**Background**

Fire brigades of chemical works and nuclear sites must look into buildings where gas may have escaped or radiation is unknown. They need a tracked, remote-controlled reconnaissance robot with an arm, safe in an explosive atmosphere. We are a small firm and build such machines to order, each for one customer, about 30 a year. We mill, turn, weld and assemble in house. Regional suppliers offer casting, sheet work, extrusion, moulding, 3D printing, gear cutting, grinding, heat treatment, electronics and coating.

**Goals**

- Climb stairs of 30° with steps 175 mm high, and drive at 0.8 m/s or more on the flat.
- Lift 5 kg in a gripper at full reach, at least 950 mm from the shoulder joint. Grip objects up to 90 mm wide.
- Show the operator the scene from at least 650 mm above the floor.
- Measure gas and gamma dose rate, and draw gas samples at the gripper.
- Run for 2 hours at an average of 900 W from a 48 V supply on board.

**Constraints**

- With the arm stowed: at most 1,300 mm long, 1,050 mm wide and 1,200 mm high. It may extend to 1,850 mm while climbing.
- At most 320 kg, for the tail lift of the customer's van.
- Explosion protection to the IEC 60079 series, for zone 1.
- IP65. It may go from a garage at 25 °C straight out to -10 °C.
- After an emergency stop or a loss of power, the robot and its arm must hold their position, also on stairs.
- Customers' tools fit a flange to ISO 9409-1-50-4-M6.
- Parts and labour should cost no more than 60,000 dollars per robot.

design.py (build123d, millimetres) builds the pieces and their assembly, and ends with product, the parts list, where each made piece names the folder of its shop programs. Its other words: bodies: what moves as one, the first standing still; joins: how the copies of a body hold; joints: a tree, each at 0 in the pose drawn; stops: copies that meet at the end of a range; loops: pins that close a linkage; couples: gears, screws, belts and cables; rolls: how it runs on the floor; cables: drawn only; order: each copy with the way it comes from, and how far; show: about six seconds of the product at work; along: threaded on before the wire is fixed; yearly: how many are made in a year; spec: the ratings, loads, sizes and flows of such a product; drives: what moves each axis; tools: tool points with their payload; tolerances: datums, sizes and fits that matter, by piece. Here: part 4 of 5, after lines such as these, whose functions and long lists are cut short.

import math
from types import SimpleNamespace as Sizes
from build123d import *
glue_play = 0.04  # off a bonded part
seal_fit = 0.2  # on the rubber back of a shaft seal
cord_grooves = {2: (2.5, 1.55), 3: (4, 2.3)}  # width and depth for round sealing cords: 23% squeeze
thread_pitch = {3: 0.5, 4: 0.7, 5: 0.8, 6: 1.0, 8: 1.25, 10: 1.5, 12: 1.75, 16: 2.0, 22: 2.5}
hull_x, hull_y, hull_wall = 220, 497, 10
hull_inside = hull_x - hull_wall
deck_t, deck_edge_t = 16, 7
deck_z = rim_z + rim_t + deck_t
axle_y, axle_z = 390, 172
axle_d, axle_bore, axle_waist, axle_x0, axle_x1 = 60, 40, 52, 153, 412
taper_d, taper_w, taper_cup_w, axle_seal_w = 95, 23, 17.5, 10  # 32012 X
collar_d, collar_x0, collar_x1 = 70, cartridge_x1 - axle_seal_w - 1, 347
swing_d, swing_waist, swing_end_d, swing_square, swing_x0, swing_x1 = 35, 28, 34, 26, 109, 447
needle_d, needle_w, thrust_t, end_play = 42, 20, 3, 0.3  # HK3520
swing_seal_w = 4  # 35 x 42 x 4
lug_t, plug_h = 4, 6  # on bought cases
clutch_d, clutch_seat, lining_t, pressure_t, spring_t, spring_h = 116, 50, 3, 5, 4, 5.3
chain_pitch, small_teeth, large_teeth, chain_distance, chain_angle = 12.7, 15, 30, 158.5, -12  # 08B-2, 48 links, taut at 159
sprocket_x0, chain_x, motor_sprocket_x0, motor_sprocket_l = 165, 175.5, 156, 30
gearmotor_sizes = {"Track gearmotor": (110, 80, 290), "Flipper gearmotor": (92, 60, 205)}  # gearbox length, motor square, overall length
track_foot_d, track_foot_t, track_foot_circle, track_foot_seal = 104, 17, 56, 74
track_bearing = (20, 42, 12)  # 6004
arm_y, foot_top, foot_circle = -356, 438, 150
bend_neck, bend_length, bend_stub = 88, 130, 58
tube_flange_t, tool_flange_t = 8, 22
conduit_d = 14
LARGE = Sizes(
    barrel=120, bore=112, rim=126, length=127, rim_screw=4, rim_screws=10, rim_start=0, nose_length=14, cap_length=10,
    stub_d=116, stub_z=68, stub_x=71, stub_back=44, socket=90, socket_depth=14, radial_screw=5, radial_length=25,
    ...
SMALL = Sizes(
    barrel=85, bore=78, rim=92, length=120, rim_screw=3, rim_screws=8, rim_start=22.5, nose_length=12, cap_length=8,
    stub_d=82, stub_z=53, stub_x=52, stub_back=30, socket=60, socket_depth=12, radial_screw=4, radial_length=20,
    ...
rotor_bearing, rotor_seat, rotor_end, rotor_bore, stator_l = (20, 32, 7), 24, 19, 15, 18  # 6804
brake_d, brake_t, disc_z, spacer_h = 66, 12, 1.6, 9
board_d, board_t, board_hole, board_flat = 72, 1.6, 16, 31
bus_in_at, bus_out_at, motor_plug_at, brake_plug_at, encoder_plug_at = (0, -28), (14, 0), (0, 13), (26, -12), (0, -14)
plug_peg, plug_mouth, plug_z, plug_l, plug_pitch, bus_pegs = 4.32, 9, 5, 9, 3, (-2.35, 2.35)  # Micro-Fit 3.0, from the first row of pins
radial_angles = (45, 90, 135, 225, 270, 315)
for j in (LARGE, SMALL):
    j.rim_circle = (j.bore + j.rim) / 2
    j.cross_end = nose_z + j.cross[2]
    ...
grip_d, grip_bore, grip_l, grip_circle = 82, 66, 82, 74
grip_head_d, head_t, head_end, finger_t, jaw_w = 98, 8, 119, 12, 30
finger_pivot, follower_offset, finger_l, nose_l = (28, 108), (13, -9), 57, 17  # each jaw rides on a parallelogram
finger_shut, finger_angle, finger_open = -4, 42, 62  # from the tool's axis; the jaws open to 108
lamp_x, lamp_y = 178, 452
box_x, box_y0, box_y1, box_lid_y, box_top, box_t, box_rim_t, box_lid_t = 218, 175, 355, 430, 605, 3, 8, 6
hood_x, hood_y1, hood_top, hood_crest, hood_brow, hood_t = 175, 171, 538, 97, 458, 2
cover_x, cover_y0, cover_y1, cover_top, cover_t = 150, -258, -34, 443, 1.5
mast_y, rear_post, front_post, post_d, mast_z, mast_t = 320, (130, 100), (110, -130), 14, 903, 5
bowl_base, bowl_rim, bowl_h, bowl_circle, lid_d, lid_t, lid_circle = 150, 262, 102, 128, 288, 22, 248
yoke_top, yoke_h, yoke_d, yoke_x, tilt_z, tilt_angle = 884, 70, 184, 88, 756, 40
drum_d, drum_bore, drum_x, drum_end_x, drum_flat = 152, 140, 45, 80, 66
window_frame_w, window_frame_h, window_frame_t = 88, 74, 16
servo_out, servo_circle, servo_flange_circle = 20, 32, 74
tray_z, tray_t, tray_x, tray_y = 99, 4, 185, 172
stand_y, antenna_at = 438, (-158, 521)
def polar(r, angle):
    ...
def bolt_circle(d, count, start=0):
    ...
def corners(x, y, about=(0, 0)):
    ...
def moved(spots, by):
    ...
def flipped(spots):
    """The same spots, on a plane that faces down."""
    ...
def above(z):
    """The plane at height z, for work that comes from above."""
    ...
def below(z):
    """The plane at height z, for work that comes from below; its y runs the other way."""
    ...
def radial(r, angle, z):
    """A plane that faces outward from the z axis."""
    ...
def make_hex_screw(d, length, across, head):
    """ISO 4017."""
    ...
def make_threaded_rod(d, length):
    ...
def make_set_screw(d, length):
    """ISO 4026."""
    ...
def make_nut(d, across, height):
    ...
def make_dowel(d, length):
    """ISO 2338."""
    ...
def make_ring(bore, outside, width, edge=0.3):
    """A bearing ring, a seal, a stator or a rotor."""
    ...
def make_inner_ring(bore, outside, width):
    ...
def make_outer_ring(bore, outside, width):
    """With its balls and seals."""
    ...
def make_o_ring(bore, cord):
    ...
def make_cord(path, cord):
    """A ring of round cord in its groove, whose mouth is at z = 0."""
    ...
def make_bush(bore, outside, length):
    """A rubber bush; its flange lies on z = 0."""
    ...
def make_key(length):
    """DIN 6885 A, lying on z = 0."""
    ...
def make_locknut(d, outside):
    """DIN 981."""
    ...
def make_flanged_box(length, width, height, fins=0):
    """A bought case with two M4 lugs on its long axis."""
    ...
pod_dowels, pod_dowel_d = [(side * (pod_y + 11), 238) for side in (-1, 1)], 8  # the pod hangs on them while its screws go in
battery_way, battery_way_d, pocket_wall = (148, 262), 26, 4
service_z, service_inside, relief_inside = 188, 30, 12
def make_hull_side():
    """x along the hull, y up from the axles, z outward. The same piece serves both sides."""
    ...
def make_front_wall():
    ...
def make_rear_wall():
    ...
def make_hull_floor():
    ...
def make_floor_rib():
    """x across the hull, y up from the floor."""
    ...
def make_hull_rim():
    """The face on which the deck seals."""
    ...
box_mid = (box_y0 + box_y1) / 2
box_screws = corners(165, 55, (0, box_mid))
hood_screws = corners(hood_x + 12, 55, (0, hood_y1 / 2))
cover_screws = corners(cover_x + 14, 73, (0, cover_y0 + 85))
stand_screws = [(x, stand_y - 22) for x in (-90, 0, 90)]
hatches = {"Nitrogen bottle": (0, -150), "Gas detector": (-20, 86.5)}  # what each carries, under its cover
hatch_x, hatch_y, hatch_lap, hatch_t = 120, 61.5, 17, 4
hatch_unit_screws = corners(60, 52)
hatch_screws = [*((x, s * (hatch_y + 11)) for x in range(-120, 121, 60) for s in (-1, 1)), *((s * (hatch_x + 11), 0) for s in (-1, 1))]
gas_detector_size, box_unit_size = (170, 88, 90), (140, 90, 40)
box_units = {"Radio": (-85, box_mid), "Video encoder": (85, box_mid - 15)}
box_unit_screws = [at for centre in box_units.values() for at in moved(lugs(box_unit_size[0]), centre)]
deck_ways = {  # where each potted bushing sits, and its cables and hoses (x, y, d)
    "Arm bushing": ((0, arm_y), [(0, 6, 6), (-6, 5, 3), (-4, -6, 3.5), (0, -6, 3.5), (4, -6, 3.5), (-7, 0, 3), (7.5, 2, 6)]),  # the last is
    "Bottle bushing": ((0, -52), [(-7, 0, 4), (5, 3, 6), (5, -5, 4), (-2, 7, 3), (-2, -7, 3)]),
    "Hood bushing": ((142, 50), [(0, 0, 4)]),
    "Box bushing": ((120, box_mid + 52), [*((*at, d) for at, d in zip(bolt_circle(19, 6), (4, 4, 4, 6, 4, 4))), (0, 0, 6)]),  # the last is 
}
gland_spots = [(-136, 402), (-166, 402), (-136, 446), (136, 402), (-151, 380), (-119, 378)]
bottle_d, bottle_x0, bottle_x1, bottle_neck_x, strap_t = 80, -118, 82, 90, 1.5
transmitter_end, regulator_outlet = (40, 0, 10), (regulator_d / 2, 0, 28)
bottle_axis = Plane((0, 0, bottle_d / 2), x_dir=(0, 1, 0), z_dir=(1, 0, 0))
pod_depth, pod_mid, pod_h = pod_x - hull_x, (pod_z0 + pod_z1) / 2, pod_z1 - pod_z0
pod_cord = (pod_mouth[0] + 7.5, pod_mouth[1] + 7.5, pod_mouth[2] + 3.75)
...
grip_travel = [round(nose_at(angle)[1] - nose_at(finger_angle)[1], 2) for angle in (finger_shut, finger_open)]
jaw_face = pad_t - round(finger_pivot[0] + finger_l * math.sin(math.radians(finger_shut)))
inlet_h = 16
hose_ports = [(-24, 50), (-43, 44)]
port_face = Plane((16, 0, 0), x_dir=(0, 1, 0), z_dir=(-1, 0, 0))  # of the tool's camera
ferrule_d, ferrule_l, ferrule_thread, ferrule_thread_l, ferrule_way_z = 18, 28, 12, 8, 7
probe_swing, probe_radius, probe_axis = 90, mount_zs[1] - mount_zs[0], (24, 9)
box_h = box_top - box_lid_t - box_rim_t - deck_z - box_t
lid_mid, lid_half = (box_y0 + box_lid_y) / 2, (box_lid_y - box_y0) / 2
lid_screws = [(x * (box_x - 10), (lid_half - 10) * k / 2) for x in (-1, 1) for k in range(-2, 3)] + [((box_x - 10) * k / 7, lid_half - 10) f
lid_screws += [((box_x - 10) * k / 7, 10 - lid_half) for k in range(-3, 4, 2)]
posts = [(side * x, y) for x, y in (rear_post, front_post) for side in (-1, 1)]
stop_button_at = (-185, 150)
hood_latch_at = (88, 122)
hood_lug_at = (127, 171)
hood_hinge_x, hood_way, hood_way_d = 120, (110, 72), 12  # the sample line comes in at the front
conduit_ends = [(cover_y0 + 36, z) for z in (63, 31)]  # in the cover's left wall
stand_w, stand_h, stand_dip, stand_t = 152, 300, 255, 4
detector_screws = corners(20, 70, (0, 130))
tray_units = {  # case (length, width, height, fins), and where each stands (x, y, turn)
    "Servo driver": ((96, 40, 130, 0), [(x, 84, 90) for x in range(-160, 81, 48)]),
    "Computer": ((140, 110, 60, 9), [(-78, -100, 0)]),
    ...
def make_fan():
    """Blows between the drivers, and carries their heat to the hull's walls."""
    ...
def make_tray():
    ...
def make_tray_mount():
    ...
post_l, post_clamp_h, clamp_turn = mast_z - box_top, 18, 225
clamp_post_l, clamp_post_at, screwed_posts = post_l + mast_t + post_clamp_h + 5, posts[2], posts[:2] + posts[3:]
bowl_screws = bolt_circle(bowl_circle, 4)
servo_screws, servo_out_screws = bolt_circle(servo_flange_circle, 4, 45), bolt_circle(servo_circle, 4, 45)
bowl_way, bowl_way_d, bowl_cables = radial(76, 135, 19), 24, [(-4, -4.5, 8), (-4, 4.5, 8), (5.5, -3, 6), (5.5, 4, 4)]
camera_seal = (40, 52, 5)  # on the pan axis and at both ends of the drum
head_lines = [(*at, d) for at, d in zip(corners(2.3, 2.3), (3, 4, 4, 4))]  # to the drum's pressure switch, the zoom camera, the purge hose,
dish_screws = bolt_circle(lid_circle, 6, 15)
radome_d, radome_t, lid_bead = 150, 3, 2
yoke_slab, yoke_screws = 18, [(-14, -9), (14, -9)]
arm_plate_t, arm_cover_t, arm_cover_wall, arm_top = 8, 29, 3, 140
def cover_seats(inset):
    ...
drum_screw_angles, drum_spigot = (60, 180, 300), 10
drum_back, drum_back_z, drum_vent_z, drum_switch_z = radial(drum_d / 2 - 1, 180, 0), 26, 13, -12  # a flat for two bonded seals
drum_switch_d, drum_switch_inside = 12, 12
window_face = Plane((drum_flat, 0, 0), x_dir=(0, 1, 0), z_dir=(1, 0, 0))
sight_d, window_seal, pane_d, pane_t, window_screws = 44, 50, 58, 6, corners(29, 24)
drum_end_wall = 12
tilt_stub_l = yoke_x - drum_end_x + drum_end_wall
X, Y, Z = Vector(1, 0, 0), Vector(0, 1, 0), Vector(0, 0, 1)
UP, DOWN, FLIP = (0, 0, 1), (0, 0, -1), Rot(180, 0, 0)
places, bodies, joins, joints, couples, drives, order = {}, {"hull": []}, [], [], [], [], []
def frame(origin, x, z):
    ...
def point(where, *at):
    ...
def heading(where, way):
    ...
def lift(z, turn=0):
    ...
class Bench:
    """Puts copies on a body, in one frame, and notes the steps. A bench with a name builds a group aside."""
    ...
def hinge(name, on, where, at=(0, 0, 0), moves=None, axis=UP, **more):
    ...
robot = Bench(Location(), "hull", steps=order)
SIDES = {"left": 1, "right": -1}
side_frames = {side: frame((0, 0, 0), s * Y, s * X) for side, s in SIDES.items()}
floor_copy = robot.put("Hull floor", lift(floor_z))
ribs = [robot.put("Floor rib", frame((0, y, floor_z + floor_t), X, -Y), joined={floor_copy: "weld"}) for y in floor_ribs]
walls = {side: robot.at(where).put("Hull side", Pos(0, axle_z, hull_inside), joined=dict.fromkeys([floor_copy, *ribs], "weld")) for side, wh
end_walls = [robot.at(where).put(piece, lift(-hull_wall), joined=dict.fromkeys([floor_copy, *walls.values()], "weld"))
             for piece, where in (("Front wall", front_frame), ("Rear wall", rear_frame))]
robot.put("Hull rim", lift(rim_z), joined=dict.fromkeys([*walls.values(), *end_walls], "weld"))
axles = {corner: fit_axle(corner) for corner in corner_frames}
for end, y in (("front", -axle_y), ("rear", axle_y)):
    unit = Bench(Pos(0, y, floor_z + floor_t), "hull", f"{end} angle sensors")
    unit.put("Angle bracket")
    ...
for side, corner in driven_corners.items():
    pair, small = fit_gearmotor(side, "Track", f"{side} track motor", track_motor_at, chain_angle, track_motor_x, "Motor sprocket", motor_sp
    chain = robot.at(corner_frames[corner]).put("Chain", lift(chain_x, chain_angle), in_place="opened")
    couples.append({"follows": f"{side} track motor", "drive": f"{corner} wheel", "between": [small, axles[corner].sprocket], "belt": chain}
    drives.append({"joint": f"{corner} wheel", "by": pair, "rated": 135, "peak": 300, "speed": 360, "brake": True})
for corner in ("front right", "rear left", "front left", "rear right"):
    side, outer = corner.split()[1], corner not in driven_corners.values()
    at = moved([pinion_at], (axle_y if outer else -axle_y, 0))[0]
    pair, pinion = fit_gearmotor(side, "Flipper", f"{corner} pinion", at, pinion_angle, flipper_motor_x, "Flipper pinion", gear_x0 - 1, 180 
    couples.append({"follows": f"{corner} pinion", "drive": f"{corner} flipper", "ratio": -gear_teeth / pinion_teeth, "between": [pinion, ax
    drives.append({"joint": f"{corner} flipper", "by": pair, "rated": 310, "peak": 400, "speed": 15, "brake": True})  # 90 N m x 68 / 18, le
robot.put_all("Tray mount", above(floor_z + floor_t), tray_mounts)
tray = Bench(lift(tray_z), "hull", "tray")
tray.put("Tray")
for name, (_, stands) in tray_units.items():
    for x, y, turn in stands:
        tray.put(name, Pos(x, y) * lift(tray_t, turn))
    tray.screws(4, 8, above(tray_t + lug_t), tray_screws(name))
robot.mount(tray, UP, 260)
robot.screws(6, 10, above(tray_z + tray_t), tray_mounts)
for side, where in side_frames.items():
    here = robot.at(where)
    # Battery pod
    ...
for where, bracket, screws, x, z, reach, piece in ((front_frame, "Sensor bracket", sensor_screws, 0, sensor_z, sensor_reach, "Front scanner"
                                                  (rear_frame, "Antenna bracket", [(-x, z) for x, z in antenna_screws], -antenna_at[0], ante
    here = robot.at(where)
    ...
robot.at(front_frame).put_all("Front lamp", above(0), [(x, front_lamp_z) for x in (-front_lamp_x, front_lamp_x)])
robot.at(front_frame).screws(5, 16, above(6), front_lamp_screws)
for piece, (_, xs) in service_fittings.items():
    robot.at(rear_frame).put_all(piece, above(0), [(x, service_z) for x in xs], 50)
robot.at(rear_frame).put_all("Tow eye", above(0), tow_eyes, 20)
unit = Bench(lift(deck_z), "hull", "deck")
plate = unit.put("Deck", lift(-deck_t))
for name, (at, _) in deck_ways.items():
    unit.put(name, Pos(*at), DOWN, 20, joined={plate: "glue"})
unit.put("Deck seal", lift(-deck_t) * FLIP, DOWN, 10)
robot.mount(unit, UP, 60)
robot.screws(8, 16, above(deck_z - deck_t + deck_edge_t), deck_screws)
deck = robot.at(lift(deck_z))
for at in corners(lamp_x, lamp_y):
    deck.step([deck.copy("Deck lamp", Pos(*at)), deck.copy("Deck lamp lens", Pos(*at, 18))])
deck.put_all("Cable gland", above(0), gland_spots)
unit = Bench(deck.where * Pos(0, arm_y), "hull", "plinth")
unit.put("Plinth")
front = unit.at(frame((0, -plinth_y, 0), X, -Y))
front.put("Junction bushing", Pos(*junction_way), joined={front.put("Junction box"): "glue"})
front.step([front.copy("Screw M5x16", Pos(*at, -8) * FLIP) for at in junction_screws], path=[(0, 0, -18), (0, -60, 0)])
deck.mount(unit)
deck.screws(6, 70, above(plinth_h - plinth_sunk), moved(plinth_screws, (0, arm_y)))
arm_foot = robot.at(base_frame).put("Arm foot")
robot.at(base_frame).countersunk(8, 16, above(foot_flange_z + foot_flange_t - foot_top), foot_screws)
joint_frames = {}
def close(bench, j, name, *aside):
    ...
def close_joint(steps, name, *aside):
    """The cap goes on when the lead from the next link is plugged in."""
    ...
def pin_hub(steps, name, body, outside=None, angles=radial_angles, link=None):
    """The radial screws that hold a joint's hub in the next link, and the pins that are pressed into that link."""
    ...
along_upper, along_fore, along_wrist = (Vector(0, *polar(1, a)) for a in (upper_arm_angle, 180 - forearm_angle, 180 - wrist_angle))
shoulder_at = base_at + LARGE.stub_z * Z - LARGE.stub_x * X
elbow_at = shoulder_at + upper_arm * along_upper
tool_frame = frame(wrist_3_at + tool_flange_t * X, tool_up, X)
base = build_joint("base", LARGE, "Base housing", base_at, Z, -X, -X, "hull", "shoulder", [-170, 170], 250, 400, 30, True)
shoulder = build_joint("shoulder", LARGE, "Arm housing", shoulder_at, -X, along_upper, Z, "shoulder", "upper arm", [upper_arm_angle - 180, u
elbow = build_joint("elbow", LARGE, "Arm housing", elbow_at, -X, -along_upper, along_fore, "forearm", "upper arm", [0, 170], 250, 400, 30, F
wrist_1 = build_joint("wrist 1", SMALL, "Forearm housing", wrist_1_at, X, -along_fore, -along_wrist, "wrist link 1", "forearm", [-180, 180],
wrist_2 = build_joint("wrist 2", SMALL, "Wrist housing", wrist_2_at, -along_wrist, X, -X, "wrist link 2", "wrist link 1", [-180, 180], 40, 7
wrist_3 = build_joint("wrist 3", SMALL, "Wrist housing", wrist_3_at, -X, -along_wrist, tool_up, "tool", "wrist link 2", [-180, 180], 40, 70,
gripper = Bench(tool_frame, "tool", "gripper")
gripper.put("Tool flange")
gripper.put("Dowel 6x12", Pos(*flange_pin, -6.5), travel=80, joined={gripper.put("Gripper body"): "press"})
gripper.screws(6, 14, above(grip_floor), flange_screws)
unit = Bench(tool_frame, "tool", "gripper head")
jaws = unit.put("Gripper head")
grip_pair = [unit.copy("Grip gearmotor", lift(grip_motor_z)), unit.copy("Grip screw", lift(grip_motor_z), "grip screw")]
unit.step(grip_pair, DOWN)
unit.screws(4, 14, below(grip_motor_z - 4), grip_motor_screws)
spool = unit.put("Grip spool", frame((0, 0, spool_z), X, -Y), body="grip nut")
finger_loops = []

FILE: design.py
for side, s in (("upper", 1), ("lower", -1)):
    plane, swing, pin = unit.at(frame((0, 0, 0), s * X, -s * Y)), Rot(0, 0, -finger_angle), lift(-jaw_w / 2)
    knuckle = Pos(finger_pivot) * Pos(polar(finger_l, 90 - finger_angle))
    for link, at in (("Finger", finger_pivot), ("Follower", follower_pivot)):
        plane.put(link, Pos(at) * swing, X, body=f"{side} {link.lower()}")
        plane.put(f"{link} pin", Pos(at) * pin, joined={jaws: "press"})
        hinge(f"{side} {link.lower()}", "tool", plane.where * Pos(at))
    tip = plane.at(knuckle, f"{side} jaw")
    jaw = tip.put("Jaw", way=Y)
    tip.put("Finger pin", pin, joined={jaw: "press"})
    tip.put("Follower pin", Pos(follower_offset) * pin, joined={jaw: "press"})
    tip.at(frame((jaw_face, 0, 0), Y, -X)).put("Finger pad", travel=10, joined={jaw: "glue"})
    hinge(f"{side} jaw", f"{side} finger", tip.where)
    finger_loops += [{"between": [f"{side} follower", f"{side} jaw"], "at": point(tip.where, *follower_offset, 0), "axis": heading(tip.where, UP)},
                     {"between": ["grip nut", f"{side} finger"], "type": "slot", "at": point(plane.where * Pos(finger_pivot), *nose_at(finger_angle), 0),
                      "axis": heading(tool_frame, Y), "along": heading(tool_frame, X)}]
gripper.mount(unit, UP, 80)
gripper.screws(4, 16, above(grip_l + head_t), grip_screws)
camera_mount, probe_mount = gripper.at(frame((0, mount_flat, sum(mount_zs) / 2), Z, Y)), gripper.at(frame((0, -mount_flat, mount_zs[1]), Z, -Y))
camera_mount.put("Tool camera")
camera_mount.screws(5, 10, above(5), [(-9, 0), (9, 0)])
camera_mount.put_all("Conduit end", port_face, flipped(hose_ports), 10)
probe = probe_mount.put("Tool probe", body="probe")
_, probe_screw = probe_mount.screws(5, 12, above(5), [(0, 0), (-probe_radius, 0)])
hinge("probe", "tool", probe_mount.where, range=[-probe_swing, 0], holds_by=[probe_screw, probe])
probe_stops = [{"joint": "probe", "at": at, "between": [probe, probe_screw]} for at in (-probe_swing, 0)]
gripper.at(inlet_seat.location).put("Purge inlet")
valve = gripper.at(valve_seat.location)
valve.step([valve.copy("Sample valve", Location()), valve.copy("Sample valve knob", Location())])
grip_turns = [round(-360 * travel / thread_pitch[8]) for travel in grip_travel]  # shut, open
hinge("grip screw", "tool", tool_frame, (0, 0, grip_motor_z), range=sorted(grip_turns))
joints.append({"name": "grip", "type": "slide", "on": "tool", "moves": "grip nut", "at": point(tool_frame, 0, 0, spool_z), "axis": heading(tool_frame, UP)})
couples.append({"follows": "grip", "drive": "grip screw", "ratio": -thread_pitch[8] / 360, "between": [spool, grip_pair[1]]})
drives.append({"joint": "grip screw", "by": grip_pair, "rated": 1.4, "peak": 1.75, "speed": 1440})

# Wrist and forearm are built aside, from the tool back to the elbow
wrist_3.mount(gripper, DOWN, 30)
pin_hub(wrist_3.steps, "wrist 3", "tool", flange_d)
close_joint(wrist_3.steps, "wrist 3")
wrist_2.mount(wrist_3, DOWN, 30)
pin_hub(wrist_2.steps, "wrist 2", "wrist link 2", angles=[a for a in radial_angles if a != 90])
guide = Bench(joint_frames["wrist 3"].case * lift(SMALL.stub_z) * FLIP, "wrist link 2", steps=wrist_2.steps)
guide.put("Conduit guide", way=Y)
for x, length in zip(guide_screw_xs, (35, 25)):
    guide.screws(4, length, guide_top, [(x, 0)])
close_joint(wrist_2.steps, "wrist 2")
wrist_1.mount(wrist_2, DOWN, 30)
pin_hub(wrist_1.steps, "wrist 1", "wrist link 1")
close_joint(wrist_1.steps, "wrist 1", (30, 0, 0))  # its screws come in beside the probe

fore = Bench(frame(elbow_at + bend_neck * X + bend_stub * along_fore, X, along_fore), "forearm", "forearm")
bend = Bench(frame(elbow_at, along_fore, X), "forearm", steps=fore.steps)
bend_casting = bend.put("Elbow bend")
fore_tube = fore.put("Forearm tube")
fore.tube_screws(SMALL, above(tube_flange_t))
fore.mount(wrist_1, UP, 30)
fore.tube_screws(SMALL, below(forearm_tube_l - tube_flange_t))
standoffs = [fore.where * lift(z) for z in (85, 225)]
for where in standoffs:
    clamp = Bench(where, "forearm", steps=fore.steps)
    clamp.put("Conduit standoff", way=Y, joined={fore_tube: "clamp"})
    clamp.put("Standoff strap", way=-Y, joined={fore_tube: "clamp"})
    clamp.screws(4, 30, Plane.XZ.offset(strap_h), [(-clamp_screw_x, 0), (clamp_screw_x, 0)])
elbow.mount(fore, DOWN, 30)
pin_hub(elbow.steps, "elbow", "forearm", link=bend_casting)
close(Bench(bend.where * lift(bend_length), "forearm", steps=elbow.steps), SMALL, "elbow bend")

base.mount(shoulder, X, 30)
pin_hub(base.steps, "shoulder", "shoulder", link=joint_frames["base"].housing)
close_joint(base.steps, "shoulder")
robot.mount(base, UP, 30)
pin_hub(order, "base", "hull", foot_neck, link=arm_foot)
close_joint(order, "base")

# Boxes on the deck
for piece, at in hatches.items():
    here = deck.at(Pos(*at))
    here.put("Hatch seal", travel=10)
    here.put("Hatch")
    here.screws(5, 12, above(hatch_t), hatch_screws)
    unit = Bench(here.where * lift(hatch_t), "hull", piece.lower())
    carried = unit.put(piece)
    if piece != "Nitrogen bottle":
        here.step([carried])
    else:
        neck = unit.at(bottle_axis.offset(bottle_neck_x).location)
        neck.step([neck.copy("Bottle valve", Location()), neck.copy("Bottle valve knob", Location())], travel=20)
        here.mount(unit, UP, 60)
        here.put_all("Bottle strap", above(hatch_t), [(x, 0) for x, _ in hatch_unit_screws[:2]], 90, joined={carried: "clamp"})
    here.screws(4, 8, above(hatch_t + (strap_t if piece == "Nitrogen bottle" else lug_t)), hatch_unit_screws)
unit = Bench(deck.where, "hull", "bottle cover")
unit.put("Bottle cover")
unit.put_all("Conduit gland", Plane.YZ.offset(cover_x), conduit_ends, 12)
unit.put_all("Conduit gland nut", Plane.ZY.offset(cover_t - cover_x), [(z, y) for y, z in conduit_ends], 10)
deck.mount(unit, UP, 110)
deck.screws(5, 10, above(cover_t), cover_screws)

unit = Bench(deck.where, "hull", "hood")
hood = unit.put("Hood")
for piece, s in (("Left hood side", 1), ("Right hood side", -1)):
    plate = unit.put(piece, Pos(s * hood_x), s * X, joined={hood: "weld"})
    unit.put("Hood fitting", frame((s * hood_x, *hood_latch_at), Z, s * X), s * X, joined={plate: "weld"})
    unit.put("Hood fitting", frame((s * hood_x, *hood_lug_at), Y, s * X), s * X, joined={plate: "weld"})
    brow = Vector(0, hood_crest, hood_top - hood_brow).normalized()
    unit.put("Hood fitting", frame(Vector(s * hood_hinge_x, hood_crest, hood_top - deck_z) - brow * 18, X, X.cross(brow)), joined={hood: "weld"})
unit.put_all("Hood grommet", Plane.XZ, [hood_way], 10, joined={hood: "glue"})
deck.mount(unit, UP, 200)
deck.screws(5, 10, above(hood_t), hood_screws)

unit = Bench(deck.where * Pos(0, stand_y), "hull", "detector")
unit.put("Detector stand")
unit.put("Gamma detector", Pos(0, stand_t), Y)
unit.screws(6, 14, Plane.XZ, detector_screws)
deck.mount(unit)
deck.screws(6, 14, above(stand_t), stand_screws)

unit = Bench(deck.where * Pos(0, box_mid), "hull", "rear box")
bottom = unit.put("Box floor")
wall = unit.put("Box wall", lift(box_t), joined={bottom: "weld"})
panel = unit.at(frame((0, box_y1 - box_mid, box_t), -X, Y))
back_wall = panel.put("Box back", lift(-box_t), joined={bottom: "weld", wall: "weld"})

unit.put("Box rim", Pos(0, lid_mid - box_mid, box_t + box_h), joined={wall: "weld", back_wall: "weld"})
panel.put("Stop button", Pos(*stop_button_at))
panel.put("Stop button nut", Pos(*stop_button_at, -box_t - 6), path=[(0, 0, -45), (60, 0, 0), (0, 130, 0)])
deck.mount(unit, UP, 320)
deck.screws(6, 12, above(box_t), box_screws)
for piece, at in box_units.items():
    deck.put(piece, Pos(*at, box_t), UP, 270)
deck.screws(4, 12, above(box_t + lug_t), box_unit_screws)

# Mast
unit = Bench(Pos(0, mast_y, box_top), "hull", "lid and posts")
unit.put("Box lid", Pos(0, lid_mid - mast_y, -box_lid_t))
unit.put_all("Mast post", above(0), screwed_posts)
unit.put("Clamp post", Pos(*clamp_post_at))
unit.screws(6, 20, below(-box_lid_t), flipped(posts))
robot.mount(unit)
robot.screws(6, 14, above(box_top), moved(lid_screws, (0, lid_mid)))

head = Bench(Pos(0, mast_y, mast_z + mast_t), "hull", "mast head")
clamp_spot = Pos(*clamp_post_at) * Rot(0, 0, clamp_turn)
plate = head.put("Mast plate", lift(-mast_t))
head.put("Post clamp", clamp_spot, joined={plate: "weld"})
head.put("Camera seal", lift(-mast_t), joined={plate: "press"})
pan_pair = [head.copy("Camera servo", Location()), head.copy("Camera servo output", Location(), "camera yoke")]
head.step(pan_pair)
head.screws(4, 8, above(4), servo_screws)
head.at(bowl_way.location).put("Bowl bushing", lift(-16), joined={head.put("Disc bowl"): "glue"})
head.screws(6, 16, below(-mast_t), bowl_screws)
yoke = head.at(lift(yoke_top - mast_z - mast_t), "camera yoke")
neck = yoke.put("Camera neck", way=DOWN)
yoke.put("Camera yoke", way=DOWN)
yoke.put("Pan lead bush", lift(-5), DOWN, 80, joined={neck: "glue"})
yoke.screws(4, 16, below(-5), servo_out_screws)

tilt_centre = Vector(0, mast_y, tilt_z)
drum = Bench(frame(tilt_centre, (0, *polar(1, 180 + tilt_angle)), X), "camera drum", "camera drum")
arm_frames = {s: frame(tilt_centre + s * yoke_x * X, s * Y, s * X) for s in (1, -1)}
drum.put("Camera drum")
front_flat = drum.at(window_face.location)
front_flat.put("Window seal", lift(-cord_grooves[2][1] / 2), travel=15)
front_flat.put("Camera window", travel=15)
front_flat.put("Window cushion", lift(pane_t), travel=15)
front_flat.put("Window frame", travel=20)
front_flat.screws(4, 16, above(window_frame_t - 6), window_screws)
unit = Bench(drum.where, "camera drum", "tilt drive")
unit.put("Camera seal", lift(drum_end_x - camera_seal[2]), joined={unit.put("Drum end", lift(drum_x)): "press"})
seat = unit.at(lift(drum_end_x - drum_end_wall) * FLIP)
tilt_pair = [seat.copy("Camera servo", Location()), robot.copy("Camera servo output", arm_frames[1] * lift(-servo_out) * FLIP, "camera yoke")]
seat.step(tilt_pair)
seat.screws(4, 10, above(4), servo_screws)
Bench(arm_frames[1], "camera yoke", steps=unit.steps).put("Servo shaft plug", FLIP, joined={tilt_pair[1]: "glue"})
drum.mount(unit)
unit = Bench(drum.where, "camera drum", "zoom camera")
idle_end = unit.put("Drum end", lift(-drum_x) * FLIP)
inner, _ = unit.bearing("Tilt bearing", lift(camera_seal[2] - drum_end_x), DOWN, ("camera yoke", None), ("camera drum", idle_end))
unit.put("Camera seal", lift(-drum_end_x), DOWN, joined={idle_end: "press"})
stub = Bench(arm_frames[-1], "camera yoke", steps=unit.steps)
stub.put("Tilt lead bush", FLIP, joined={stub.put("Tilt stub", FLIP, joined={inner: "press"}): "glue"})
unit.put("Zoom camera")
unit.screws(4, 10, above(drum_end_wall - drum_end_x + 4), servo_screws[1:3])
drum.mount(unit, DOWN)
for z in (drum_spigot / 2 - drum_x, drum_x - drum_spigot / 2):
    for angle in drum_screw_angles:
        drum.countersunk(3, 12, radial(drum_d / 2, angle, z))
drum.put_all("Purge valve", drum_back, [(drum_vent_z, 0)])
drum.put_all("Drum pressure switch", drum_back, [(drum_switch_z, 0)])
head.mount(drum, DOWN)
for where in arm_frames.values():
    side_arm = Bench(where, "camera yoke", steps=head.steps)
    side_arm.put("Yoke arm")
    side_arm.screws(5, 20, above(arm_plate_t), moved(yoke_screws, (0, yoke_top - tilt_z)))
    side_arm.screws(4, 14, above(arm_plate_t), servo_out_screws)
    side_arm.put("Yoke cover")
    for seat in cover_seats(0):
        side_arm.screws(3, 8, seat)
unit = Bench(head.where * lift(bowl_h), "hull", "disc lid")  # it goes on when the harness is coiled and plugged in the bowl
lid = unit.put("Disc lid")
radome = unit.put("Radome", lift(lid_t - radome_t), joined={lid: "glue"})
unit.put("Disc antenna", lift(lid_t - radome_t), DOWN, joined={radome: "glue"})
head.mount(unit)
head.side_screws(5, 20, below(bowl_h - 11), flipped(dish_screws))
robot.mount(head, UP, 260)
robot.countersunk(6, 20, above(mast_z + mast_t), moved(screwed_posts, (0, mast_y)))
robot.at(head.where * clamp_spot).screws(8, 12, radial(post_d / 2 + 12, 0, post_clamp_h / 2))
hinge("camera pan", "hull", head.where, moves="camera yoke", range=[-170, 170])
hinge("camera tilt", "camera yoke", drum.where, moves="camera drum", range=[-90 - tilt_angle, 90 - tilt_angle])
drives += [{"joint": joint, "by": pair, "rated": 3, "peak": 8, "speed": speed} for joint, pair, speed in (("camera pan", pan_pair, 60), ("camera tilt", tilt_pair, 45))]

# Upper arm, with all that it carries
upper = Bench(frame(shoulder_at - LARGE.stub_z * X + LARGE.stub_x * along_upper, -X, along_upper), "upper arm", steps=order)
upper_tube = upper.put("Upper arm tube")
upper.tube_screws(LARGE, above(tube_flange_t))
upper.mount(elbow, UP, 12)
upper.tube_screws(LARGE, below(upper_tube_l - tube_flange_t))
close_joint(order, "elbow")
band_zs = (72, 232)
for z in band_zs:
    upper.put("Tube band", lift(z), joined={upper_tube: "clamp"}, in_place="opened")


# ---------------------------------------------------------------- cables
# Rails
#   48 V, 125 A: two LiFePO4 batteries (25 Ah each, with their own protection) in parallel, through the main fuse.
#   48 V service: main fuse, service block with a fuse for each converter and for the arm's brakes (0.75 A on a fuse of 2 A), which pass the safety relay.
#   58 V charge, 20 A: from the socket to each battery's own charge port, which feeds no load. The plug's pilot contact holds the safety relay open.
#     A lead of its own (0.2 A on a fuse of 1 A) takes it to the purge controller, which must run while the batteries are still off.
#   48 V drives: main fuse, two contactors in series, fused busbar. Six servo drivers (tracks 2 x 26 A on 6 mm2, flippers 4 x 11 A on 2.5 mm2) and the arm (15 A on 1.5 mm2).
#   24 V, 10 A: converter on the service block, then a fuse for each branch, 6.7 A in all. Computer (1.7 A on 3 A), two fans, four deck lamps and three feeds of the safety relay:
#     itself and the contactor coils (0.5 A on 2 A), the brakes of the hull's motors (2 A on 4 A), pan and tilt servos (2.1 A on 4 A).
#     From the computer's fused outputs: zoom camera, positioning receiver, tool camera.
#   12 V, 8 A: converter on the service block, then a fuse for each branch. Radio, video encoder, driving cameras, scanner and barrier.
#     Through the barrier, 0.3 A each: gas detector, gamma detector, tool probe, the bottle's transmitter. Each has a blue cable of its own.
# On and off: the batteries give out only while their enable loop is shut, by the key switch, the hull's two pressure switches, the drum's, and the purge controller in series.
#   Once the charger is unplugged, the loop's own current holds the controller's contact; when the loop opens it drops, and only a new purge shuts it.
# Stop: the button and the radio's watchdog open the safety relay, which drops both contactors, the supply of the hull's brakes and of the arm's, and the mast's servos; all brakes then close by their springs.
# Hull motors: one hybrid cable from each servo driver carries phases (tracks 4 mm2, flippers 1.5 mm2), brake and encoder. The drivers hang on the computer's CAN bus,
#   and each flipper's driver also reads the sensor on its swing shaft.
# Heat: about 300 W arise in the hull. The fans bring them to its walls, and the drivers stay within 40 K of the air outside.
# Arm: seven loose FEP cores run from board to board through the hollow joints: 48 V and its return on two of 0.75 mm2 each, CAN, and the brakes' supply. The controller keeps the sum under 15 A.
#   They are threaded with their contacts crimped on, which are then clicked into the plugs. Each driver board feeds its own motor (8 A peak), switches its brake's return,
#   and reads both encoder rings through the head under it. No path leads from the motors' 48 V to a brake, so a motor that generates can't hold one open. The grip gearmotor ends the bus.
# Tool: the camera's cable, the probe's, the purge hose and the sample line run outside the arm in two conduits. From the glands in the bottle cover they lie on it in a loop of 0.95 m, which base and shoulder
#   draw out; two bands hold them on the upper arm; they unwind from the elbow as it opens; and they slide in standoffs and guide, so that the wrist's loop feeds the tool's roll.
#   The upper conduit holds the sample line and the probe's cable, which leave before its end; the lower one the purge hose and the camera's cable, which alone goes into the camera.
# Mast: three cables and the purge hose reach the bowl. A harness of three cables and a hose turns with the yoke, and is potted at both its axes. It has plugs in bowl and drum,
#   and lies there in free coils: three turns take the pan's 170 degrees each way (16% of their curvature), and two and a half the tilt's 90 (10%).
# Every lead ends in keyed plugs. The deck's leads are cast into their bushings and lift off with it, once they are unplugged from the tray through the hatches.

cables, WORLD, HOSE, SAFE = [], Location(), "#7fb2d9 plastic", "#2b4f9e rubber"


def via(at, way=None, where=WORLD, body="hull"):
    return body, Vector(point(where, *at)), way and Vector(heading(where, way))


def hull_run(*spots):
    return [via(at) for at in spots]


def back(stops):
    return [(body, at, way and -way) for body, at, way in stops[::-1]]


def cable(d, *stops, finish="black rubber"):
    """Where no direction is given, the cable runs on smoothly."""
    through = []
    for before, (body, at, way), after in zip(stops[:1] + stops, stops, stops[1:] + stops[-1:]):
        way = way or sum(((b - a).normalized() for a, b in ((before[1], at), (at, after[1])) if a != b), Vector())
        through.append([body, [round(v, 1) for v in at], [round(v, 3) for v in way.normalized()]])
    cables.append({"d": d, "finish": finish, "through": through})


case_sizes = {**{name: size for name, (size, _) in tray_units.items()}, **dict.fromkeys(box_units, box_unit_size), "Gas detector": gas_detector_size}


def socket(name, along, index=0):
    """A cable that leaves a bought case upward; along runs from -1 to 1 over its row of sockets."""
    length, width, height = case_sizes[name][:3]
    return via((along * (length / 2 - 9), width / 2 - 8, height + plug_h), UP, places[name][index])


def riser(name, along, index=0):
    """The same, straight up until it is clear of the drivers."""
    start = socket(name, along, index)
    return [start, via((start[1].X, start[1].Y, tray_z + 140), UP)]


def jumper(d, start, end, rise=0, finish="black rubber"):
    """An arch from one socket to another."""
    middle = (start[1] + end[1]) / 2
    cable(d, start, via((middle.X, middle.Y, max(start[1].Z, end[1].Z) + 4 * d + rise)), *back([end]), finish=finish)


def up_through(at, low=deck_z - deck_t - 4, high=deck_z + 6):
    return [via((*at, low), UP), via((*at, high), UP)]


def through_deck(name, k, **heights):
    at, holes = deck_ways[name]
    return up_through(moved([holes[k][:2]], at)[0], **heights)


# Supply
battery_plug_x = hull_x + battery_pad_t + battery_socket_z


def into_pod(where, dy, dz, end=battery_plug_x):
    return [via((battery_way[0] + dy, battery_way[1] + dz, x), UP, where) for x in (hull_inside - 4, end)]


for k, (s, where) in enumerate(zip(SIDES.values(), side_frames.values())):
    for dy, finish, end in ((3.8, "red rubber", socket("Main fuse", -1 + 0.5 * k)), (-3.8, "black rubber", socket("Busbar block", 1 - 0.25 * k))):
        cable(7, *back(into_pod(where, dy, -3.5)), via((s * 150, s * 95 + 5 * dy, 270)), via((*tuple(end[1])[:2], 205), DOWN), *back([end]), finish=finish)
jumper(9, socket("Main fuse", 1), socket("Contactor", 1, 1), finish="red rubber")
jumper(9, socket("Contactor", -1, 1), socket("Contactor", -1, 0), finish="red rubber")
jumper(9, socket("Contactor", 1, 0), socket("Busbar block", 0.5), finish="red rubber")
jumper(5, socket("Main fuse", 0.4), socket("Service block", 1), finish="red rubber")
jumper(5, socket("Busbar block", 0.62), socket("Service block", 0.6))
jumper(5, socket("Service block", -0.6), socket("Converter 24 V", 1), 30)
jumper(5, socket("Service block", -1), socket("Converter 12 V", 1))


def fitting_lead(piece, x, index=0):
    return via((x, 0, -hull_wall - service_inside), DOWN, places[piece][index])


for start, end in ((fitting_lead("Key switch", -4), fitting_lead("Pressure switch", 4)), (fitting_lead("Pressure switch", -4), fitting_lead("Pressure switch", 4, 1))):
    cable(4, start, via((start[1] + end[1]) / 2 - 20 * Y), *back([end]))
cable(4, fitting_lead("Pressure switch", -4, 1), *hull_run((30, 400, 190), (60, 290, 215), (130, 190, 262)), *back(riser("Purge controller", 0.75)))
to_pods = {1: hull_run((150, 95, 275)), -1: hull_run((100, -10, 285), (-110, -125, 275))}
for (s, where), start in zip(zip(SIDES.values(), side_frames.values()), (riser("Purge controller", 0.5), [fitting_lead("Key switch", 4), *hull_run((-45, 400, 196), (-70, 290, 210), (-170, 170, 262), (-168, -90, 262))])):
    cable(4, *start, *to_pods[s] * (s > 0), *into_pod(where, 6, 4.3))
    pod, (x, y) = where * Pos(0, pod_mid, hull_x), collar_ways[1]
    far_corner = [via(at, way, pod) for at, way in (((118, y + 2.5, 28), -X), ((x + 22, y + 2.5, 28), -X), ((x, y, collar_z), UP), ((x, y, collar_z + collar_t), UP), ((x - 2, y - 25, 104), -Y))]
    cable(4, *riser("Purge controller", 0.2 * s - 0.1), *to_pods[s], *into_pod(where, -6, 4.3, hull_x + 6), *far_corner, finish=HOSE)
    across = hull_run((160, 120, 290)) if s > 0 else hull_run((112, 20, 292), (-105, -118, 284))
    cable(6, fitting_lead("Charging socket", -4 * s), *hull_run((98 + 3 * s, 415, 206), (100 + 3 * s, 300, 212), (112 + 3 * s, 190, 270)), *across, *into_pod(where, 0, 3.5))
cable(8, via((0, 0, -hull_wall), DOWN, places["Fill valve"][0]), *hull_run((42, 410, 170), (45, 300, 205), (120, 195, 275)), *back(riser("Purge controller", 1)), finish=HOSE)
cable(3, via((0, 6, -hull_wall - service_inside), DOWN, places["Charging socket"][0]), *hull_run((98, 415, 212), (100, 300, 218), (112, 190, 278), (150, 50, 280)), *back(riser("Safety relay", 0.85)))
cable(3, via((0, -6, -hull_wall - service_inside), DOWN, places["Charging socket"][0]), *hull_run((98, 415, 199), (100, 300, 205), (120, 190, 265), (150, 110, 295)), *back(riser("Purge controller", -0.75)))
cable(3, via((0, 0, -hull_wall - relief_inside), DOWN, places["Relief valve"][0]), *hull_run((-50, 440, 172), (-38, 400, 172), (-30, 300, 205), (125, 200, 268)), *back(riser("Purge controller", 0.3)), finish=SAFE)
for k, name in enumerate(("Converter 24 V", "Converter 12 V")):
    cable(5, *riser(name, 0.3), *back(riser("Branch block", -1 + 0.15 * k)))
for k, (name, along, index) in enumerate((("Computer", -1, 0), ("Safety relay", -1, 0), ("Barrier", 1, 0), ("Fan", 1, 0), ("Fan", 1, 1))):
    cable(4, *riser("Branch block", -0.7 + 0.12 * k), *back(riser(name, along, index)))
jumper(3, socket("Computer", 1), socket("Safety relay", -0.5))
for branch, along in ((0.6, -0.85), (1, -0.68)):
    cable(4, *riser("Branch block", branch), *back(riser("Safety relay", along)))
jumper(3, socket("Service block", 0), socket("Safety relay", 0.2), 8, "yellow rubber")
for k in range(2):
    jumper(3, socket("Safety relay", 0.4 * k), socket("Contactor", 0, k))

# Hull motors
hull_motors = [(via((-square / 2 - 7, 0, 38 - length), (-1, 0, 0), where), piece) for piece, (_, square, length) in gearmotor_sizes.items() for where in places[piece]]
for k, (plug, piece) in enumerate(sorted(hull_motors, key=lambda motor: round(motor[0][1].X))):
    x, y, _ = plug[1]
    end, track = math.copysign(1, y), piece.startswith("Track")
    start = socket("Servo driver", end, k)
    crest = via(((start[1].X + x) / 2 if track else start[1].X, start[1].Y + end * 52, 292), None if track else (0, end, 0))
    if track:
        way = hull_run((x, end * 170, 280)) if end < 0 else []
    elif abs(y) > axle_y:
        way = hull_run((x * 0.8, end * 250, 255), (x * 0.8, end * 325, 200), (x, end * 385, 196))
    else:
        way = hull_run((x * 0.6, end * 235, 255), (x * 0.5, end * 295, 195), (x * 0.6, end * 345, 160), (x, end * 378, 195))
    cable(14 if track else 11, start, crest, *way, *back([plug]), finish="orange rubber")
    cable(11 if track else 8, socket("Busbar block", -0.8 + 0.24 * k), via(((start[1].X + 60) / 2, -5, 285 + 3 * k)), *back([socket("Servo driver", -0.6 * end, k)]))
    jumper(3, socket("Servo driver", 0.1, k - 1) if k else riser("Computer", -0.6)[0], socket("Servo driver", -0.1, k), 8 if k else 35)
    jumper(3, socket("Servo driver", 0.3, k + 1) if k < 5 else socket("Safety relay", -0.25), socket("Servo driver", -0.3, k), 12 if k < 5 else 25, "blue rubber")
    if not track:
        side = -math.copysign(1, x)
        cable(3, via((side * (angle_bracket_x + angle_sensor_t / 2), end * axle_y, axle_z + angle_sensor_d / 2 + plug_h), UP),
              *hull_run((side * 84, end * 365, 212), (side * 80, end * 290, 218), (side * 50, end * 200, 268)), via((start[1].X + 8, start[1].Y + end * 15, 268)), *back([socket("Servo driver", 0.7 * end, k)]))


# Arm
core_d, core_pitch = 1.5, 1.6
bus_cores = [(column - 1.5, row - 0.5, f"{colour} plastic") for row, colours in enumerate((("red", "black", "white", "yellow"), ("red", "black", "blue"))) for column, colour in enumerate(colours)]


def along_tube(name, column, row):
    """One core, from outside the hub through the cable tube to the board."""
    joint = joint_frames[name]
    x, y, z, mouth = core_pitch * column, core_pitch * row, joint.j.board_z + plug_z + plug_pitch * row, bus_in_at[1] + plug_mouth
    stops = [((x, y, joint.j.board_z - 3), UP), *(((plug_pitch * column, at, z), -Y) for at in (mouth + plug_l, mouth))]
    return [via((x, y, 0), UP, joint.hub, joint.inner), *(via(at, way, joint.case, joint.outer) for at, way in stops)]


def along_groove(name, column, row):
    """One core, from the board down beside brake and motor, and out through the collar."""
    joint = joint_frames[name]
    j, y, mouth = joint.j, core_pitch * column, bus_out_at[0] + plug_mouth
    r, z = j.way_r + core_pitch * row, j.board_z + plug_z + plug_pitch * row
    stops = [*(((at, plug_pitch * column, z), X) for at in (mouth, mouth + plug_l)), ((r + 1.2, y, j.board_z - (10 if j is LARGE else 1.5)), DOWN),
             ((r, y, j.stub_z + 15), DOWN), ((j.way_r + 15, y, j.stub_z + core_pitch * row), X)]
    return [via(at, way, joint.case, joint.outer) for at, way in stops]


to_front = [(0, -150, 270), (0, arm_y + 45, 312)]
arm_feeds = {0: (6, [socket("Busbar block", -1), via((25, -90, 215))]), 1: (3, [socket("Computer", 0.8), via((-8, -110, 225))]), 5: (3, [*riser("Safety relay", 0.55), via((70, -70, 275))])}
for k, (d, start) in arm_feeds.items():  # their jackets end in the bushing
    cable(d, *start, *hull_run(*((-5 * min(k, 2), y, z) for _, y, z in to_front)), *through_deck("Arm bushing", k, high=deck_z))
for column, row, finish in bus_cores:
    tube, groove = ({name: way(name, column, row) for name in joint_frames} for way in (along_tube, along_groove))
    x, y = core_pitch * row, core_pitch * column
    feed = through_deck("Arm bushing", 0 if column < 0 else 1 if column < 1 else 5, high=deck_z)[1:]
    round_bend = [via((x, y, bend_neck - 35), UP, bend.where, "forearm"), via((35, y, bend_neck - x), X, bend.where, "forearm")]
    for run in (feed + tube["base"], groove["base"] + tube["shoulder"][1:], groove["shoulder"] + back(groove["elbow"]), back(tube["elbow"]) + round_bend + back(groove["wrist 1"]),
                back(groove["wrist 2"] + tube["wrist 1"][1:]), back(groove["wrist 3"] + tube["wrist 2"][1:])):
        cable(core_d, *run, finish=finish)
    if column < 1:  # the gripper has no brake
        cable(core_d, *back(tube["wrist 3"]), via((y, x, grip_motor_z - grip_motor_l - 7), UP, tool_frame, "tool"), finish=finish)
for joint in joint_frames.values():
    j, mouth = joint.j, motor_plug_at[1] + plug_mouth
    for k, (x, y) in zip((-1, 0, 1), bolt_circle(1.9, 3, 210)[::2] + bolt_circle(1.9, 3, 210)[1:2]):
        if j is LARGE:
            leads = [((x, lead_r(j) + y, z), UP) for z in (j.stator_z + stator_l, j.brake_z)]
        else:
            leads = [((core_pitch * k, r, z), way) for r, z, way in ((lead_r(j), j.stator_z + stator_l, UP), (29, j.brake_z - 3.5, Y), (36, j.brake_z + 3, UP))]
        leads += [((core_pitch * k, 36.5, j.board_z - 1), UP), *(((plug_pitch * k, at, j.board_z + plug_z), -Y) for at in (mouth + plug_l, mouth))]
        cable(core_d, *(via(at, way, joint.case, joint.outer) for at, way in leads), finish="orange plastic")
    leads = [((27, brake_plug_at[1], j.brake_z + brake_t), UP), ((board_flat + 2, brake_plug_at[1], j.board_z + 2), UP), ((*brake_plug_at, j.board_z + 7), DOWN)]
    cable(2, *(via(at, way, joint.case, joint.outer) for at, way in leads), finish="blue rubber")
    leads = [((0, encoder_plug_at[1] - 6.5, j.brake_z + brake_t + encoder_roof + 1.2), UP), ((0, encoder_plug_at[1] - 4.5, j.board_z - 1), Y)]
    cable(0.3, *(via(at, way, joint.case, joint.outer) for at, way in leads), finish="white plastic")

# Tool conduits
camera_frame = camera_mount.where


def into_conduit(k, aside):
    y, z = conduit_ends[k]
    return via((cover_x - 9, y + aside, deck_z + z), X)


def out_of_conduit(k, angle):
    return via((*polar(ferrule_d / 2 - 1, angle), ferrule_way_z), (*polar(1, angle), 0), places["Conduit end"][k], "tool")


def on_tool(*spots):
    return [via(at, None, tool_frame, "tool") for at in spots]


cable(6, socket("Gas detector", 0.6), via((70, 95, 478)), *(via((hood_way[0], y, deck_z + hood_way[1]), -Y) for y in (12, -8)), *hull_run((112, -150, 424), (114, -200, 418)), into_conduit(0, -2), finish="grey rubber")
cable(3, *riser("Barrier", -0.5), via((40, -25, 285)), *through_deck("Bottle bushing", 3), *hull_run((25, -50, 410), (90, -85, 425), (104, -150, 424), (112, -200, 414)), into_conduit(0, 3), finish=SAFE)
cable(6, socket("Computer", 0.3), via((-25, -52, 265)), *through_deck("Bottle bushing", 1), *hull_run((35, -60, 392), (95, -100, 364), (102, -150, 361), (106, -200, 366)), into_conduit(1, -2))
cable(4, *riser("Purge controller", -0.1), via((50, -35, 290)), *through_deck("Bottle bushing", 2), *hull_run((35, -68, 384), (100, -98, 360), (109, -150, 360), (113, -198, 365)), into_conduit(1, 3.2), finish=HOSE)

loop_z, loop_r, loop_at = cover_top + conduit_d / 2 + 0.2, 52, (98, -80)
for k, (hole, guide_hole, port) in enumerate(zip(conduit_holes, guide_holes, hose_ports)):
    (y, z), aside = conduit_ends[k], 7.5 * (2 * k - 1)
    out = [via((x, y, deck_z + z), X) for x in (cover_x - 9, cover_x + 25)] + [via((cover_x + 68, y + 46, deck_z + z + 12)), via((cover_x + 45 + aside, -85, loop_z + 1))]
    coil = [via((x, y, loop_z), (*polar(1, a + 90 * turn), 0)) for turn, centre, angles in ((1, loop_at, (90, 180, 270)), (-1, (loop_at[0], loop_at[1] - 2 * loop_r), (0, -90)))
            for a in angles for x, y in moved([polar(loop_r + turn * aside, a)], centre)]
    banded = [via((*band_conduits[k], z), UP, upper.where, "upper arm") for z in (band_zs[0] - band_w, band_zs[1] + band_w)]
    rising = [via((25, -248 + aside, 480 - aside)), via((-45, -258 + 0.3 * aside, 535 - aside), body="upper arm")]
    round_elbow = [via(elbow_at + Vector(x + spread * k, *polar(r + 12 * k * (angle > 200), angle)), body=body)
                   for x, spread, r, angle, body in ((6, 2, 76, 228, "upper arm"), (20, 14, 72, -70, "upper arm"), (44, 18, 70, 0, "upper arm"), (68, 22, 68, 75, "forearm"))]
    held = [via((*hole, 0), UP, where, "forearm") for where in standoffs]
    loop = [via((10 + 14 * k, -312, 752), body="forearm"), via((-25 + 5 * k, -372, 818 - 16 * k), body="wrist link 1"), via((-105 - 8 * k, -418, 800 - 14 * k), body="wrist link 1"),
            via((-142 - 6 * k, -468, 732 - 20 * k), body="wrist link 2")]
    cable(conduit_d, *out, *coil, *rising, *banded, *round_elbow, *held, *loop, via((*guide_hole, 0), UP, guide.where, "wrist link 2"), via((port_face.origin.X - ferrule_l, *port), X, camera_frame, "tool"), finish="#2c3036 rubber")
cable(6, via((0, -17, 17), -Y, valve.where, "tool"), *on_tool((44, 64, 44), (26, 90, 32)), *back([out_of_conduit(0, 0)]), finish="grey rubber")
cable(3, out_of_conduit(0, 90), *on_tool((-38, 52, 32), (-70, 20, 40), (-72, -32, 50)), via((18, 34, 9), -Y, probe_mount.where, "probe"), finish=SAFE)
cable(4, out_of_conduit(1, 90), *on_tool((-62, 48, 36), (-80, 5, 64)), via((0, 0, inlet_h), DOWN, places["Purge inlet"][0], "tool"), finish="black plastic")

# Front wall
front_ends = [via((-15, 0, 14), X, places["Front lamp"][1]), via((15, 0, 14), -X, places["Front lamp"][0]), via((0, 0, 62), DOWN, places["Front scanner"][0])]
for k, end in enumerate(front_ends):
    du, dv = junction_cables[k]
    out = [via((junction_way[0] + du, junction_way[1] + dv, z), UP, front.where) for z in (-10, 50)]
    x = end[1].X - 22 * end[2].X
    cable(3.5, *riser("Branch block", -0.1 + 0.1 * k), *hull_run((80, 0, 290), (-12 - 4 * k, -150, 280), (4 * k - 4, arm_y + 30, 314)), *through_deck("Arm bushing", 2 + k), via((-14 + du, arm_y - 40, deck_z + 30 + dv)),
          *out, via((-16 + 3 * du, -hull_y - 20, deck_z + 5), None), via((x, end[1].Y if k == 2 else -hull_y - 16, end[1].Z + (14 if k == 2 else 26))), end)

# Deck
for k, at in enumerate(corners(lamp_x, lamp_y)):
    x, y = (math.copysign(1, v) for v in at)
    cable(3, *riser("Branch block", 0.2 + 0.1 * k), *hull_run((x * 150, 70 + y * 60, 305), (x * 186, y * 215, 318), (x * 186, y * 290, 326), (x * 186, y * 400, 326), (x * 182, y * 435, 322)), via((*at, deck_z - 12), UP))
cable(4, via(regulator_outlet, X, places["Bottle valve"][0]), *hull_run((85, -80, 402), (12, -62, 400)), *back(through_deck("Bottle bushing", 0)), finish=HOSE)
cable(3, via(transmitter_end, X, places["Bottle valve"][0]), *hull_run((75, -84, 394), (16, -70, 390)), *back(through_deck("Bottle bushing", 4)), via((45, -45, 280)), *back(riser("Barrier", -0.2)), finish=SAFE)
cable(4, *riser("Barrier", -1), *through_deck("Hood bushing", 0), via((105, 90, 470)), *back([socket("Gas detector", 0.95)]), finish=SAFE)
box_leads = [(riser("Branch block", 0.7), [via((118, 306, 425)), *back([socket("Video encoder", 0.9)])]),
             (riser("Safety relay", 1), [via((140, 318, 440)), via((178, 280, 490)), via((0, 0, -40), UP, places["Stop button"][0])]),
             (riser("Branch block", 0.85), [via((40, 320, 450)), *back([socket("Radio", 0.9)])]),
             None,
             (riser("Computer", 0.55) + hull_run((40, 20, 300)), [via((100, 298, 420)), *back([socket("Video encoder", 0.2)])]),
             (riser("Purge controller", -0.6), [via((125, 309, 420), UP)])]
for k, (start, end) in ((k, lead) for k, lead in enumerate(box_leads) if lead):
    cable(4, *start, *hull_run((118 + 3 * k, 190, 300), (122 + k, 280, 306)), *through_deck("Box bushing", k), *end, finish=HOSE if k == 5 else "black rubber")
jumper(4, socket("Radio", 0.6), socket("Video encoder", -0.8))


# The camera head's harness, from the bowl to the drum
def coiled(r, end_angle, turns, z0, z1, where, body):
    """A free coil about the z axis, counter-clockwise."""
    quarters = round(4 * turns)
    angles = [end_angle - 90 * (quarters - n) for n in range(quarters + 1)]
    return [via((*polar(r, a), z0 + (z1 - z0) * n / quarters), (*polar(1, a + 90), 0), where, body) for n, a in enumerate(angles)]


def harness(k, bowl_angle, drum_angle):
    x, y, _ = head_lines[k]
    rise, idle = yoke_top - tilt_z - 10, arm_frames[-1]
    stops = [*back(coiled(30 + 6 * k, bowl_angle, 3, 62, 80, head.where, "hull")), via((x, y, 44), DOWN, head.where, "camera yoke")]
    stops += [via(at, way, yoke.where, "camera yoke") for at, way in (((x, y, -5), DOWN), ((-20, y, -21 - x), -X), ((-70, y, -10 - x), -X))]
    stops += [via(at, way, idle, "camera yoke") for at, way in (((-y, rise - x, 4), UP), ((-y, rise - 16, 19 - x), -Y), ((-y, 16, 19 - x), -Y), ((-y, x, 4), DOWN), ((-y, x, -tilt_stub_l), DOWN))]
    return stops + coiled(15 + 5 * k, drum_angle, 2.5, -55, -42, drum.where, "camera drum")


def in_drum(*stops):
    return [via(at, way, drum.where, "camera drum") for at, way in stops]


mast_port = head.where * bowl_way.location
cable(3, via((*bowl_cables[3][:2], -20), DOWN, mast_port), via((-35, 38, 36), None, head.where), via((-42, 22, 74), None, head.where), *harness(0, 180, 0),
      *in_drum(((-5, 22, -33), None), ((-42, 32, -24), None), ((-50, 12, -14), None), ((drum_back.origin.X + drum_switch_inside, 0, drum_switch_z), -X)), finish=SAFE)
cable(4, via((27, 0, 44), UP, head.where), via((48, 12, 76), None, head.where), *harness(1, 0, -45), *in_drum(((20, 0, -28), UP)))
cable(4, via((35, 55, 88), None, head.where), *harness(2, 0, -135), *in_drum(((0, -29, -28), UP), ((25, -42, 30), UP)), finish=HOSE)
cable(4, via((0, -27, 44), UP, head.where), via((18, -56, 70), None, head.where), *harness(3, -100, 45), *in_drum(((0, 29, -28), UP), ((0, 27, 24), UP)))

# Glands at the rear: supply, data, purge gas and the enable loop for the mast, antenna and detector
starts = [riser("Safety relay", 0.7) + hull_run((60, 40, 300)), riser("Computer", 0) + hull_run((-110, 20, 300)),
          [socket("Radio", 0), via((20, 312, 470)), *back(through_deck("Box bushing", 3)), *hull_run((104, 292, 306), (50, 245, 312))],
          riser("Barrier", 0.3), riser("Purge controller", -0.9) + hull_run((100, 70, 305)), riser("Purge controller", -0.45) + hull_run((100, 85, 310))]
for k, ((x, y), start) in enumerate(zip(gland_spots, starts)):
    inside = [*hull_run((x * 0.8, 235, 320), (x + 4 * (k % 4), 310, 324), (x + 5 * (k % 4), 342, 324), (x + 2 * (k % 4), y - 18, 323 if k in (2, 4, 5) else 320.5)), *up_through((x, y), deck_z - 9, deck_z + 25)]
    d = 6
    if k == 2:
        outside = [via((x - 8, y + 28, 402)), via((0, 15, 38), -Y, places["Whip antenna"][0])]
    elif k == 3:
        outside = [via((x - 6, y + 52, 425)), via((52, 56, 90), -X, places["Gamma detector"][0])]
    else:
        n = k if k < 2 else k - 2
        (u, v, d), aside, bow = bowl_cables[n], (0, 1, 2, -1)[n], 32 * (n == 1)
        x, y = posts[0][0] - 4 - 5 * aside, mast_y + posts[0][1]
        outside = [*hull_run((x - 10 * aside, y + 30, 480), (x - 5 * aside, y + 30, box_top + 30), (x, y + 16 + bow, 740), (x, y + 16 + bow, 840), (x - 2, y + 16, 912 + u)), via((u, v, 16), DOWN, mast_port),
                   via((u, v, -45.3 if n < 2 else -20), DOWN, mast_port)]
    cable(d, *start, *inside, *outside, finish="black plastic" if k == 4 else SAFE if k in (3, 5) else "black rubber")
cable(3, via((0, 0, -30), DOWN, places["Disc antenna"][0]), via((0, 20, 44), DOWN, head.where))


def copies(name, piece):
    return [where * piece for where in places[name]]


if __name__ == "__main__":
    assembly = Compound(children=[
        *copies("Hull floor", make_hull_floor()),  # Hull floor
        *copies("Floor rib", make_floor_rib()),  # Floor rib
        *copies("Hull side", make_hull_side()),  # Hull side
        *copies("Front wall", make_front_wall()),  # Front wall
        *copies("Rear wall", make_rear_wall()),  # Rear wall
        *copies("Hull rim", make_hull_rim()),  # Hull rim
        *copies("Axle cartridge", make_cartridge()),  # Axle cartridge
        *copies("Axle bearing cone", make_taper_cone()),  # Axle bearing cone
        *copies("Axle bearing cup", make_taper_cup()),  # Axle bearing cup
        *copies("Axle seal", make_ring(collar_d, taper_d + seal_fit, axle_seal_w)),  # Axle seal
        *copies("Hollow axle", make_axle()),  # Hollow axle
        *copies("Needle bearing", make_ring(swing_d, needle_d, needle_w)),  # Needle bearing
        *copies("Swing seal", make_ring(swing_race, needle_d + seal_fit, swing_seal_w)),  # Swing seal
        *copies("Key 40", make_key(sprocket_key)),  # Key 40
        *copies("Axle sprocket", make_sprocket(large_teeth, axle_d, 84, sprocket_x0, hull_inside - sprocket_x0, ())),  # Axle sprocket
        *copies("Axle locknut", make_locknut(axle_d, 80)),  # Axle locknut
        *copies("Swing shaft", make_swing_shaft()),  # Swing shaft
        *copies("Thrust washer", make_thrust_washer()),  # Thrust washer
        *copies("Clutch hub", make_clutch_hub()),  # Clutch hub
        *copies("Clutch lining", make_clutch_lining()),  # Clutch lining
        *copies("Flipper gear", make_flipper_gear()),  # Flipper gear
        *copies("Pressure plate", make_pressure_plate()),  # Pressure plate
        *copies("Clutch disc spring", make_disc_spring()),  # Clutch disc spring
        *copies("Clutch nut", make_locknut(clutch_seat, 70)),  # Clutch nut
        *copies("End washer", make_end_washer()),  # End washer
        *copies("Flipper magnet", make_ring(15, angle_sensor_d, magnet_t)),  # Flipper magnet
        *copies("Angle bracket", make_angle_bracket()),  # Angle bracket
        *copies("Flipper sensor", make_angle_sensor()),  # Flipper sensor
        *copies("Axle spacer", make_axle_spacer()),  # Axle spacer
        *copies("Track gearmotor", make_gearmotor("Track")),  # Track gearmotor
        *copies("Track gearmotor shaft", make_gearmotor_shaft("Track")),  # Track gearmotor shaft
        *copies("Track bell", make_track_bell()),  # Track bell
        *copies("Dowel 4x14", make_dowel(4, 14)),  # Dowel 4x14
        *copies("Dowel 5x14", make_dowel(5, 14)),  # Dowel 5x14
        *copies("Motor sprocket", make_motor_sprocket()),  # Motor sprocket
        *copies("Track bearing inner ring", make_inner_ring(*track_bearing)),  # Track bearing inner ring
        *copies("Track bearing outer ring", make_outer_ring(*track_bearing)),  # Track bearing outer ring
        *copies("Track foot", make_track_foot()),  # Track foot
        *copies("Track foot seal", make_o_ring(track_foot_seal, 2)),  # Track foot seal
        *copies("Washer M8", make_ring(8.4, 16, 1.6, 0)),  # Washer M8
        *copies("Hexagon screw M8x25", make_hex_screw(8, 25, 13, 5.3)),  # Hexagon screw M8x25
        *copies("Chain", make_chain()),  # Chain
        *copies("Flipper gearmotor", make_gearmotor("Flipper")),  # Flipper gearmotor
        *copies("Flipper gearmotor shaft", make_gearmotor_shaft("Flipper")),  # Flipper gearmotor shaft
        *copies("Flipper bell", make_flipper_bell()),  # Flipper bell
        *copies("Flipper pinion", make_pinion()),  # Flipper pinion
        *copies("Tray mount", make_tray_mount()),  # Tray mount
        *copies("Tray", make_tray()),  # Tray
        *copies("Servo driver", make_flanged_box(*tray_units["Servo driver"][0])),  # Servo driver
        *copies("Computer", make_flanged_box(*tray_units["Computer"][0])),  # Computer
        *copies("Converter 24 V", make_flanged_box(*tray_units["Converter 24 V"][0])),  # Converter 24 V
        *copies("Converter 12 V", make_flanged_box(*tray_units["Converter 12 V"][0])),  # Converter 12 V
        *copies("Safety relay", make_flanged_box(*tray_units["Safety relay"][0])),  # Safety relay
        *copies("Contactor", make_flanged_box(*tray_units["Contactor"][0])),  # Contactor
        *copies("Main fuse", make_flanged_box(*tray_units["Main fuse"][0])),  # Main fuse
        *copies("Busbar block", make_flanged_box(*tray_units["Busbar block"][0])),  # Busbar block
        *copies("Service block", make_flanged_box(*tray_units["Service block"][0])),  # Service block
        *copies("Branch block", make_flanged_box(*tray_units["Branch block"][0])),  # Branch block
        *copies("Barrier", make_flanged_box(*tray_units["Barrier"][0])),  # Barrier
        *copies("Purge controller", make_flanged_box(*tray_units["Purge controller"][0])),  # Purge controller
        *copies("Fan", make_fan()),  # Fan
        *copies("Battery pad", make_battery_pad()),  # Battery pad
        *copies("Battery lead bush", make_bush(20, battery_way_d - glue_play, pocket_wall)),  # Battery lead bush
        *copies("Pod dowel", make_dowel(pod_dowel_d, 24)),  # Pod dowel
        *copies("Battery pod", make_pod()),  # Battery pod
        *copies("Pod seal", make_cord(pod_cord, 2)),  # Pod seal
        *copies("Battery collar", make_battery_collar()),  # Battery collar
        *copies("Battery", make_battery()),  # Battery
        *copies("Roller rail", make_rail()),  # Roller rail
        *copies("Roller bearing inner ring", make_inner_ring(*road_bearing)),  # Roller bearing inner ring
        *copies("Roller bearing outer ring", make_outer_ring(*road_bearing)),  # Roller bearing outer ring
        *copies("Road axle", make_road_axle()),  # Road axle
        *copies("Road wheel", make_road_wheel()),  # Road wheel
        *copies("Circlip", make_circlip()),  # Circlip
        *copies("Rail post", make_rail_post()),  # Rail post
        *copies("Roller shelf", make_roller_shelf()),  # Roller shelf
        *copies("Roller carrier", make_roller_carrier()),  # Roller carrier
        *copies("Tension post", make_threaded_rod(16, 100)),  # Tension post
        *copies("Tension nut", make_nut(16, 24, 8)),  # Tension nut
        *copies("Wheel hub", make_wheel_hub()),  # Wheel hub
        *copies("Main wheel", make_main_wheel()),  # Main wheel
        *copies("Flipper wheel", make_flipper_wheel()),  # Flipper wheel
        *copies("Wheel cover", make_wheel_cover()),  # Wheel cover
        *copies("Key 45", make_key(hub_key)),  # Key 45
        *copies("Main belt", make_main_belt()),  # Main belt
        *copies("Flipper plate", make_flipper_plate()),  # Flipper plate
        *copies("Hub plate", make_hub_plate()),  # Hub plate
        *copies("Hub boss", make_hub_boss()),  # Hub boss
        *copies("Jack block", make_jack_block()),  # Jack block
        *copies("Idler slider", make_idler_slider()),  # Idler slider
        *copies("Tension plate", make_tension_plate()),  # Tension plate
        *copies("Jack screw", make_set_screw(6, 30)),  # Jack screw

        *copies("Belt guide", make_belt_guide()),  # Belt guide
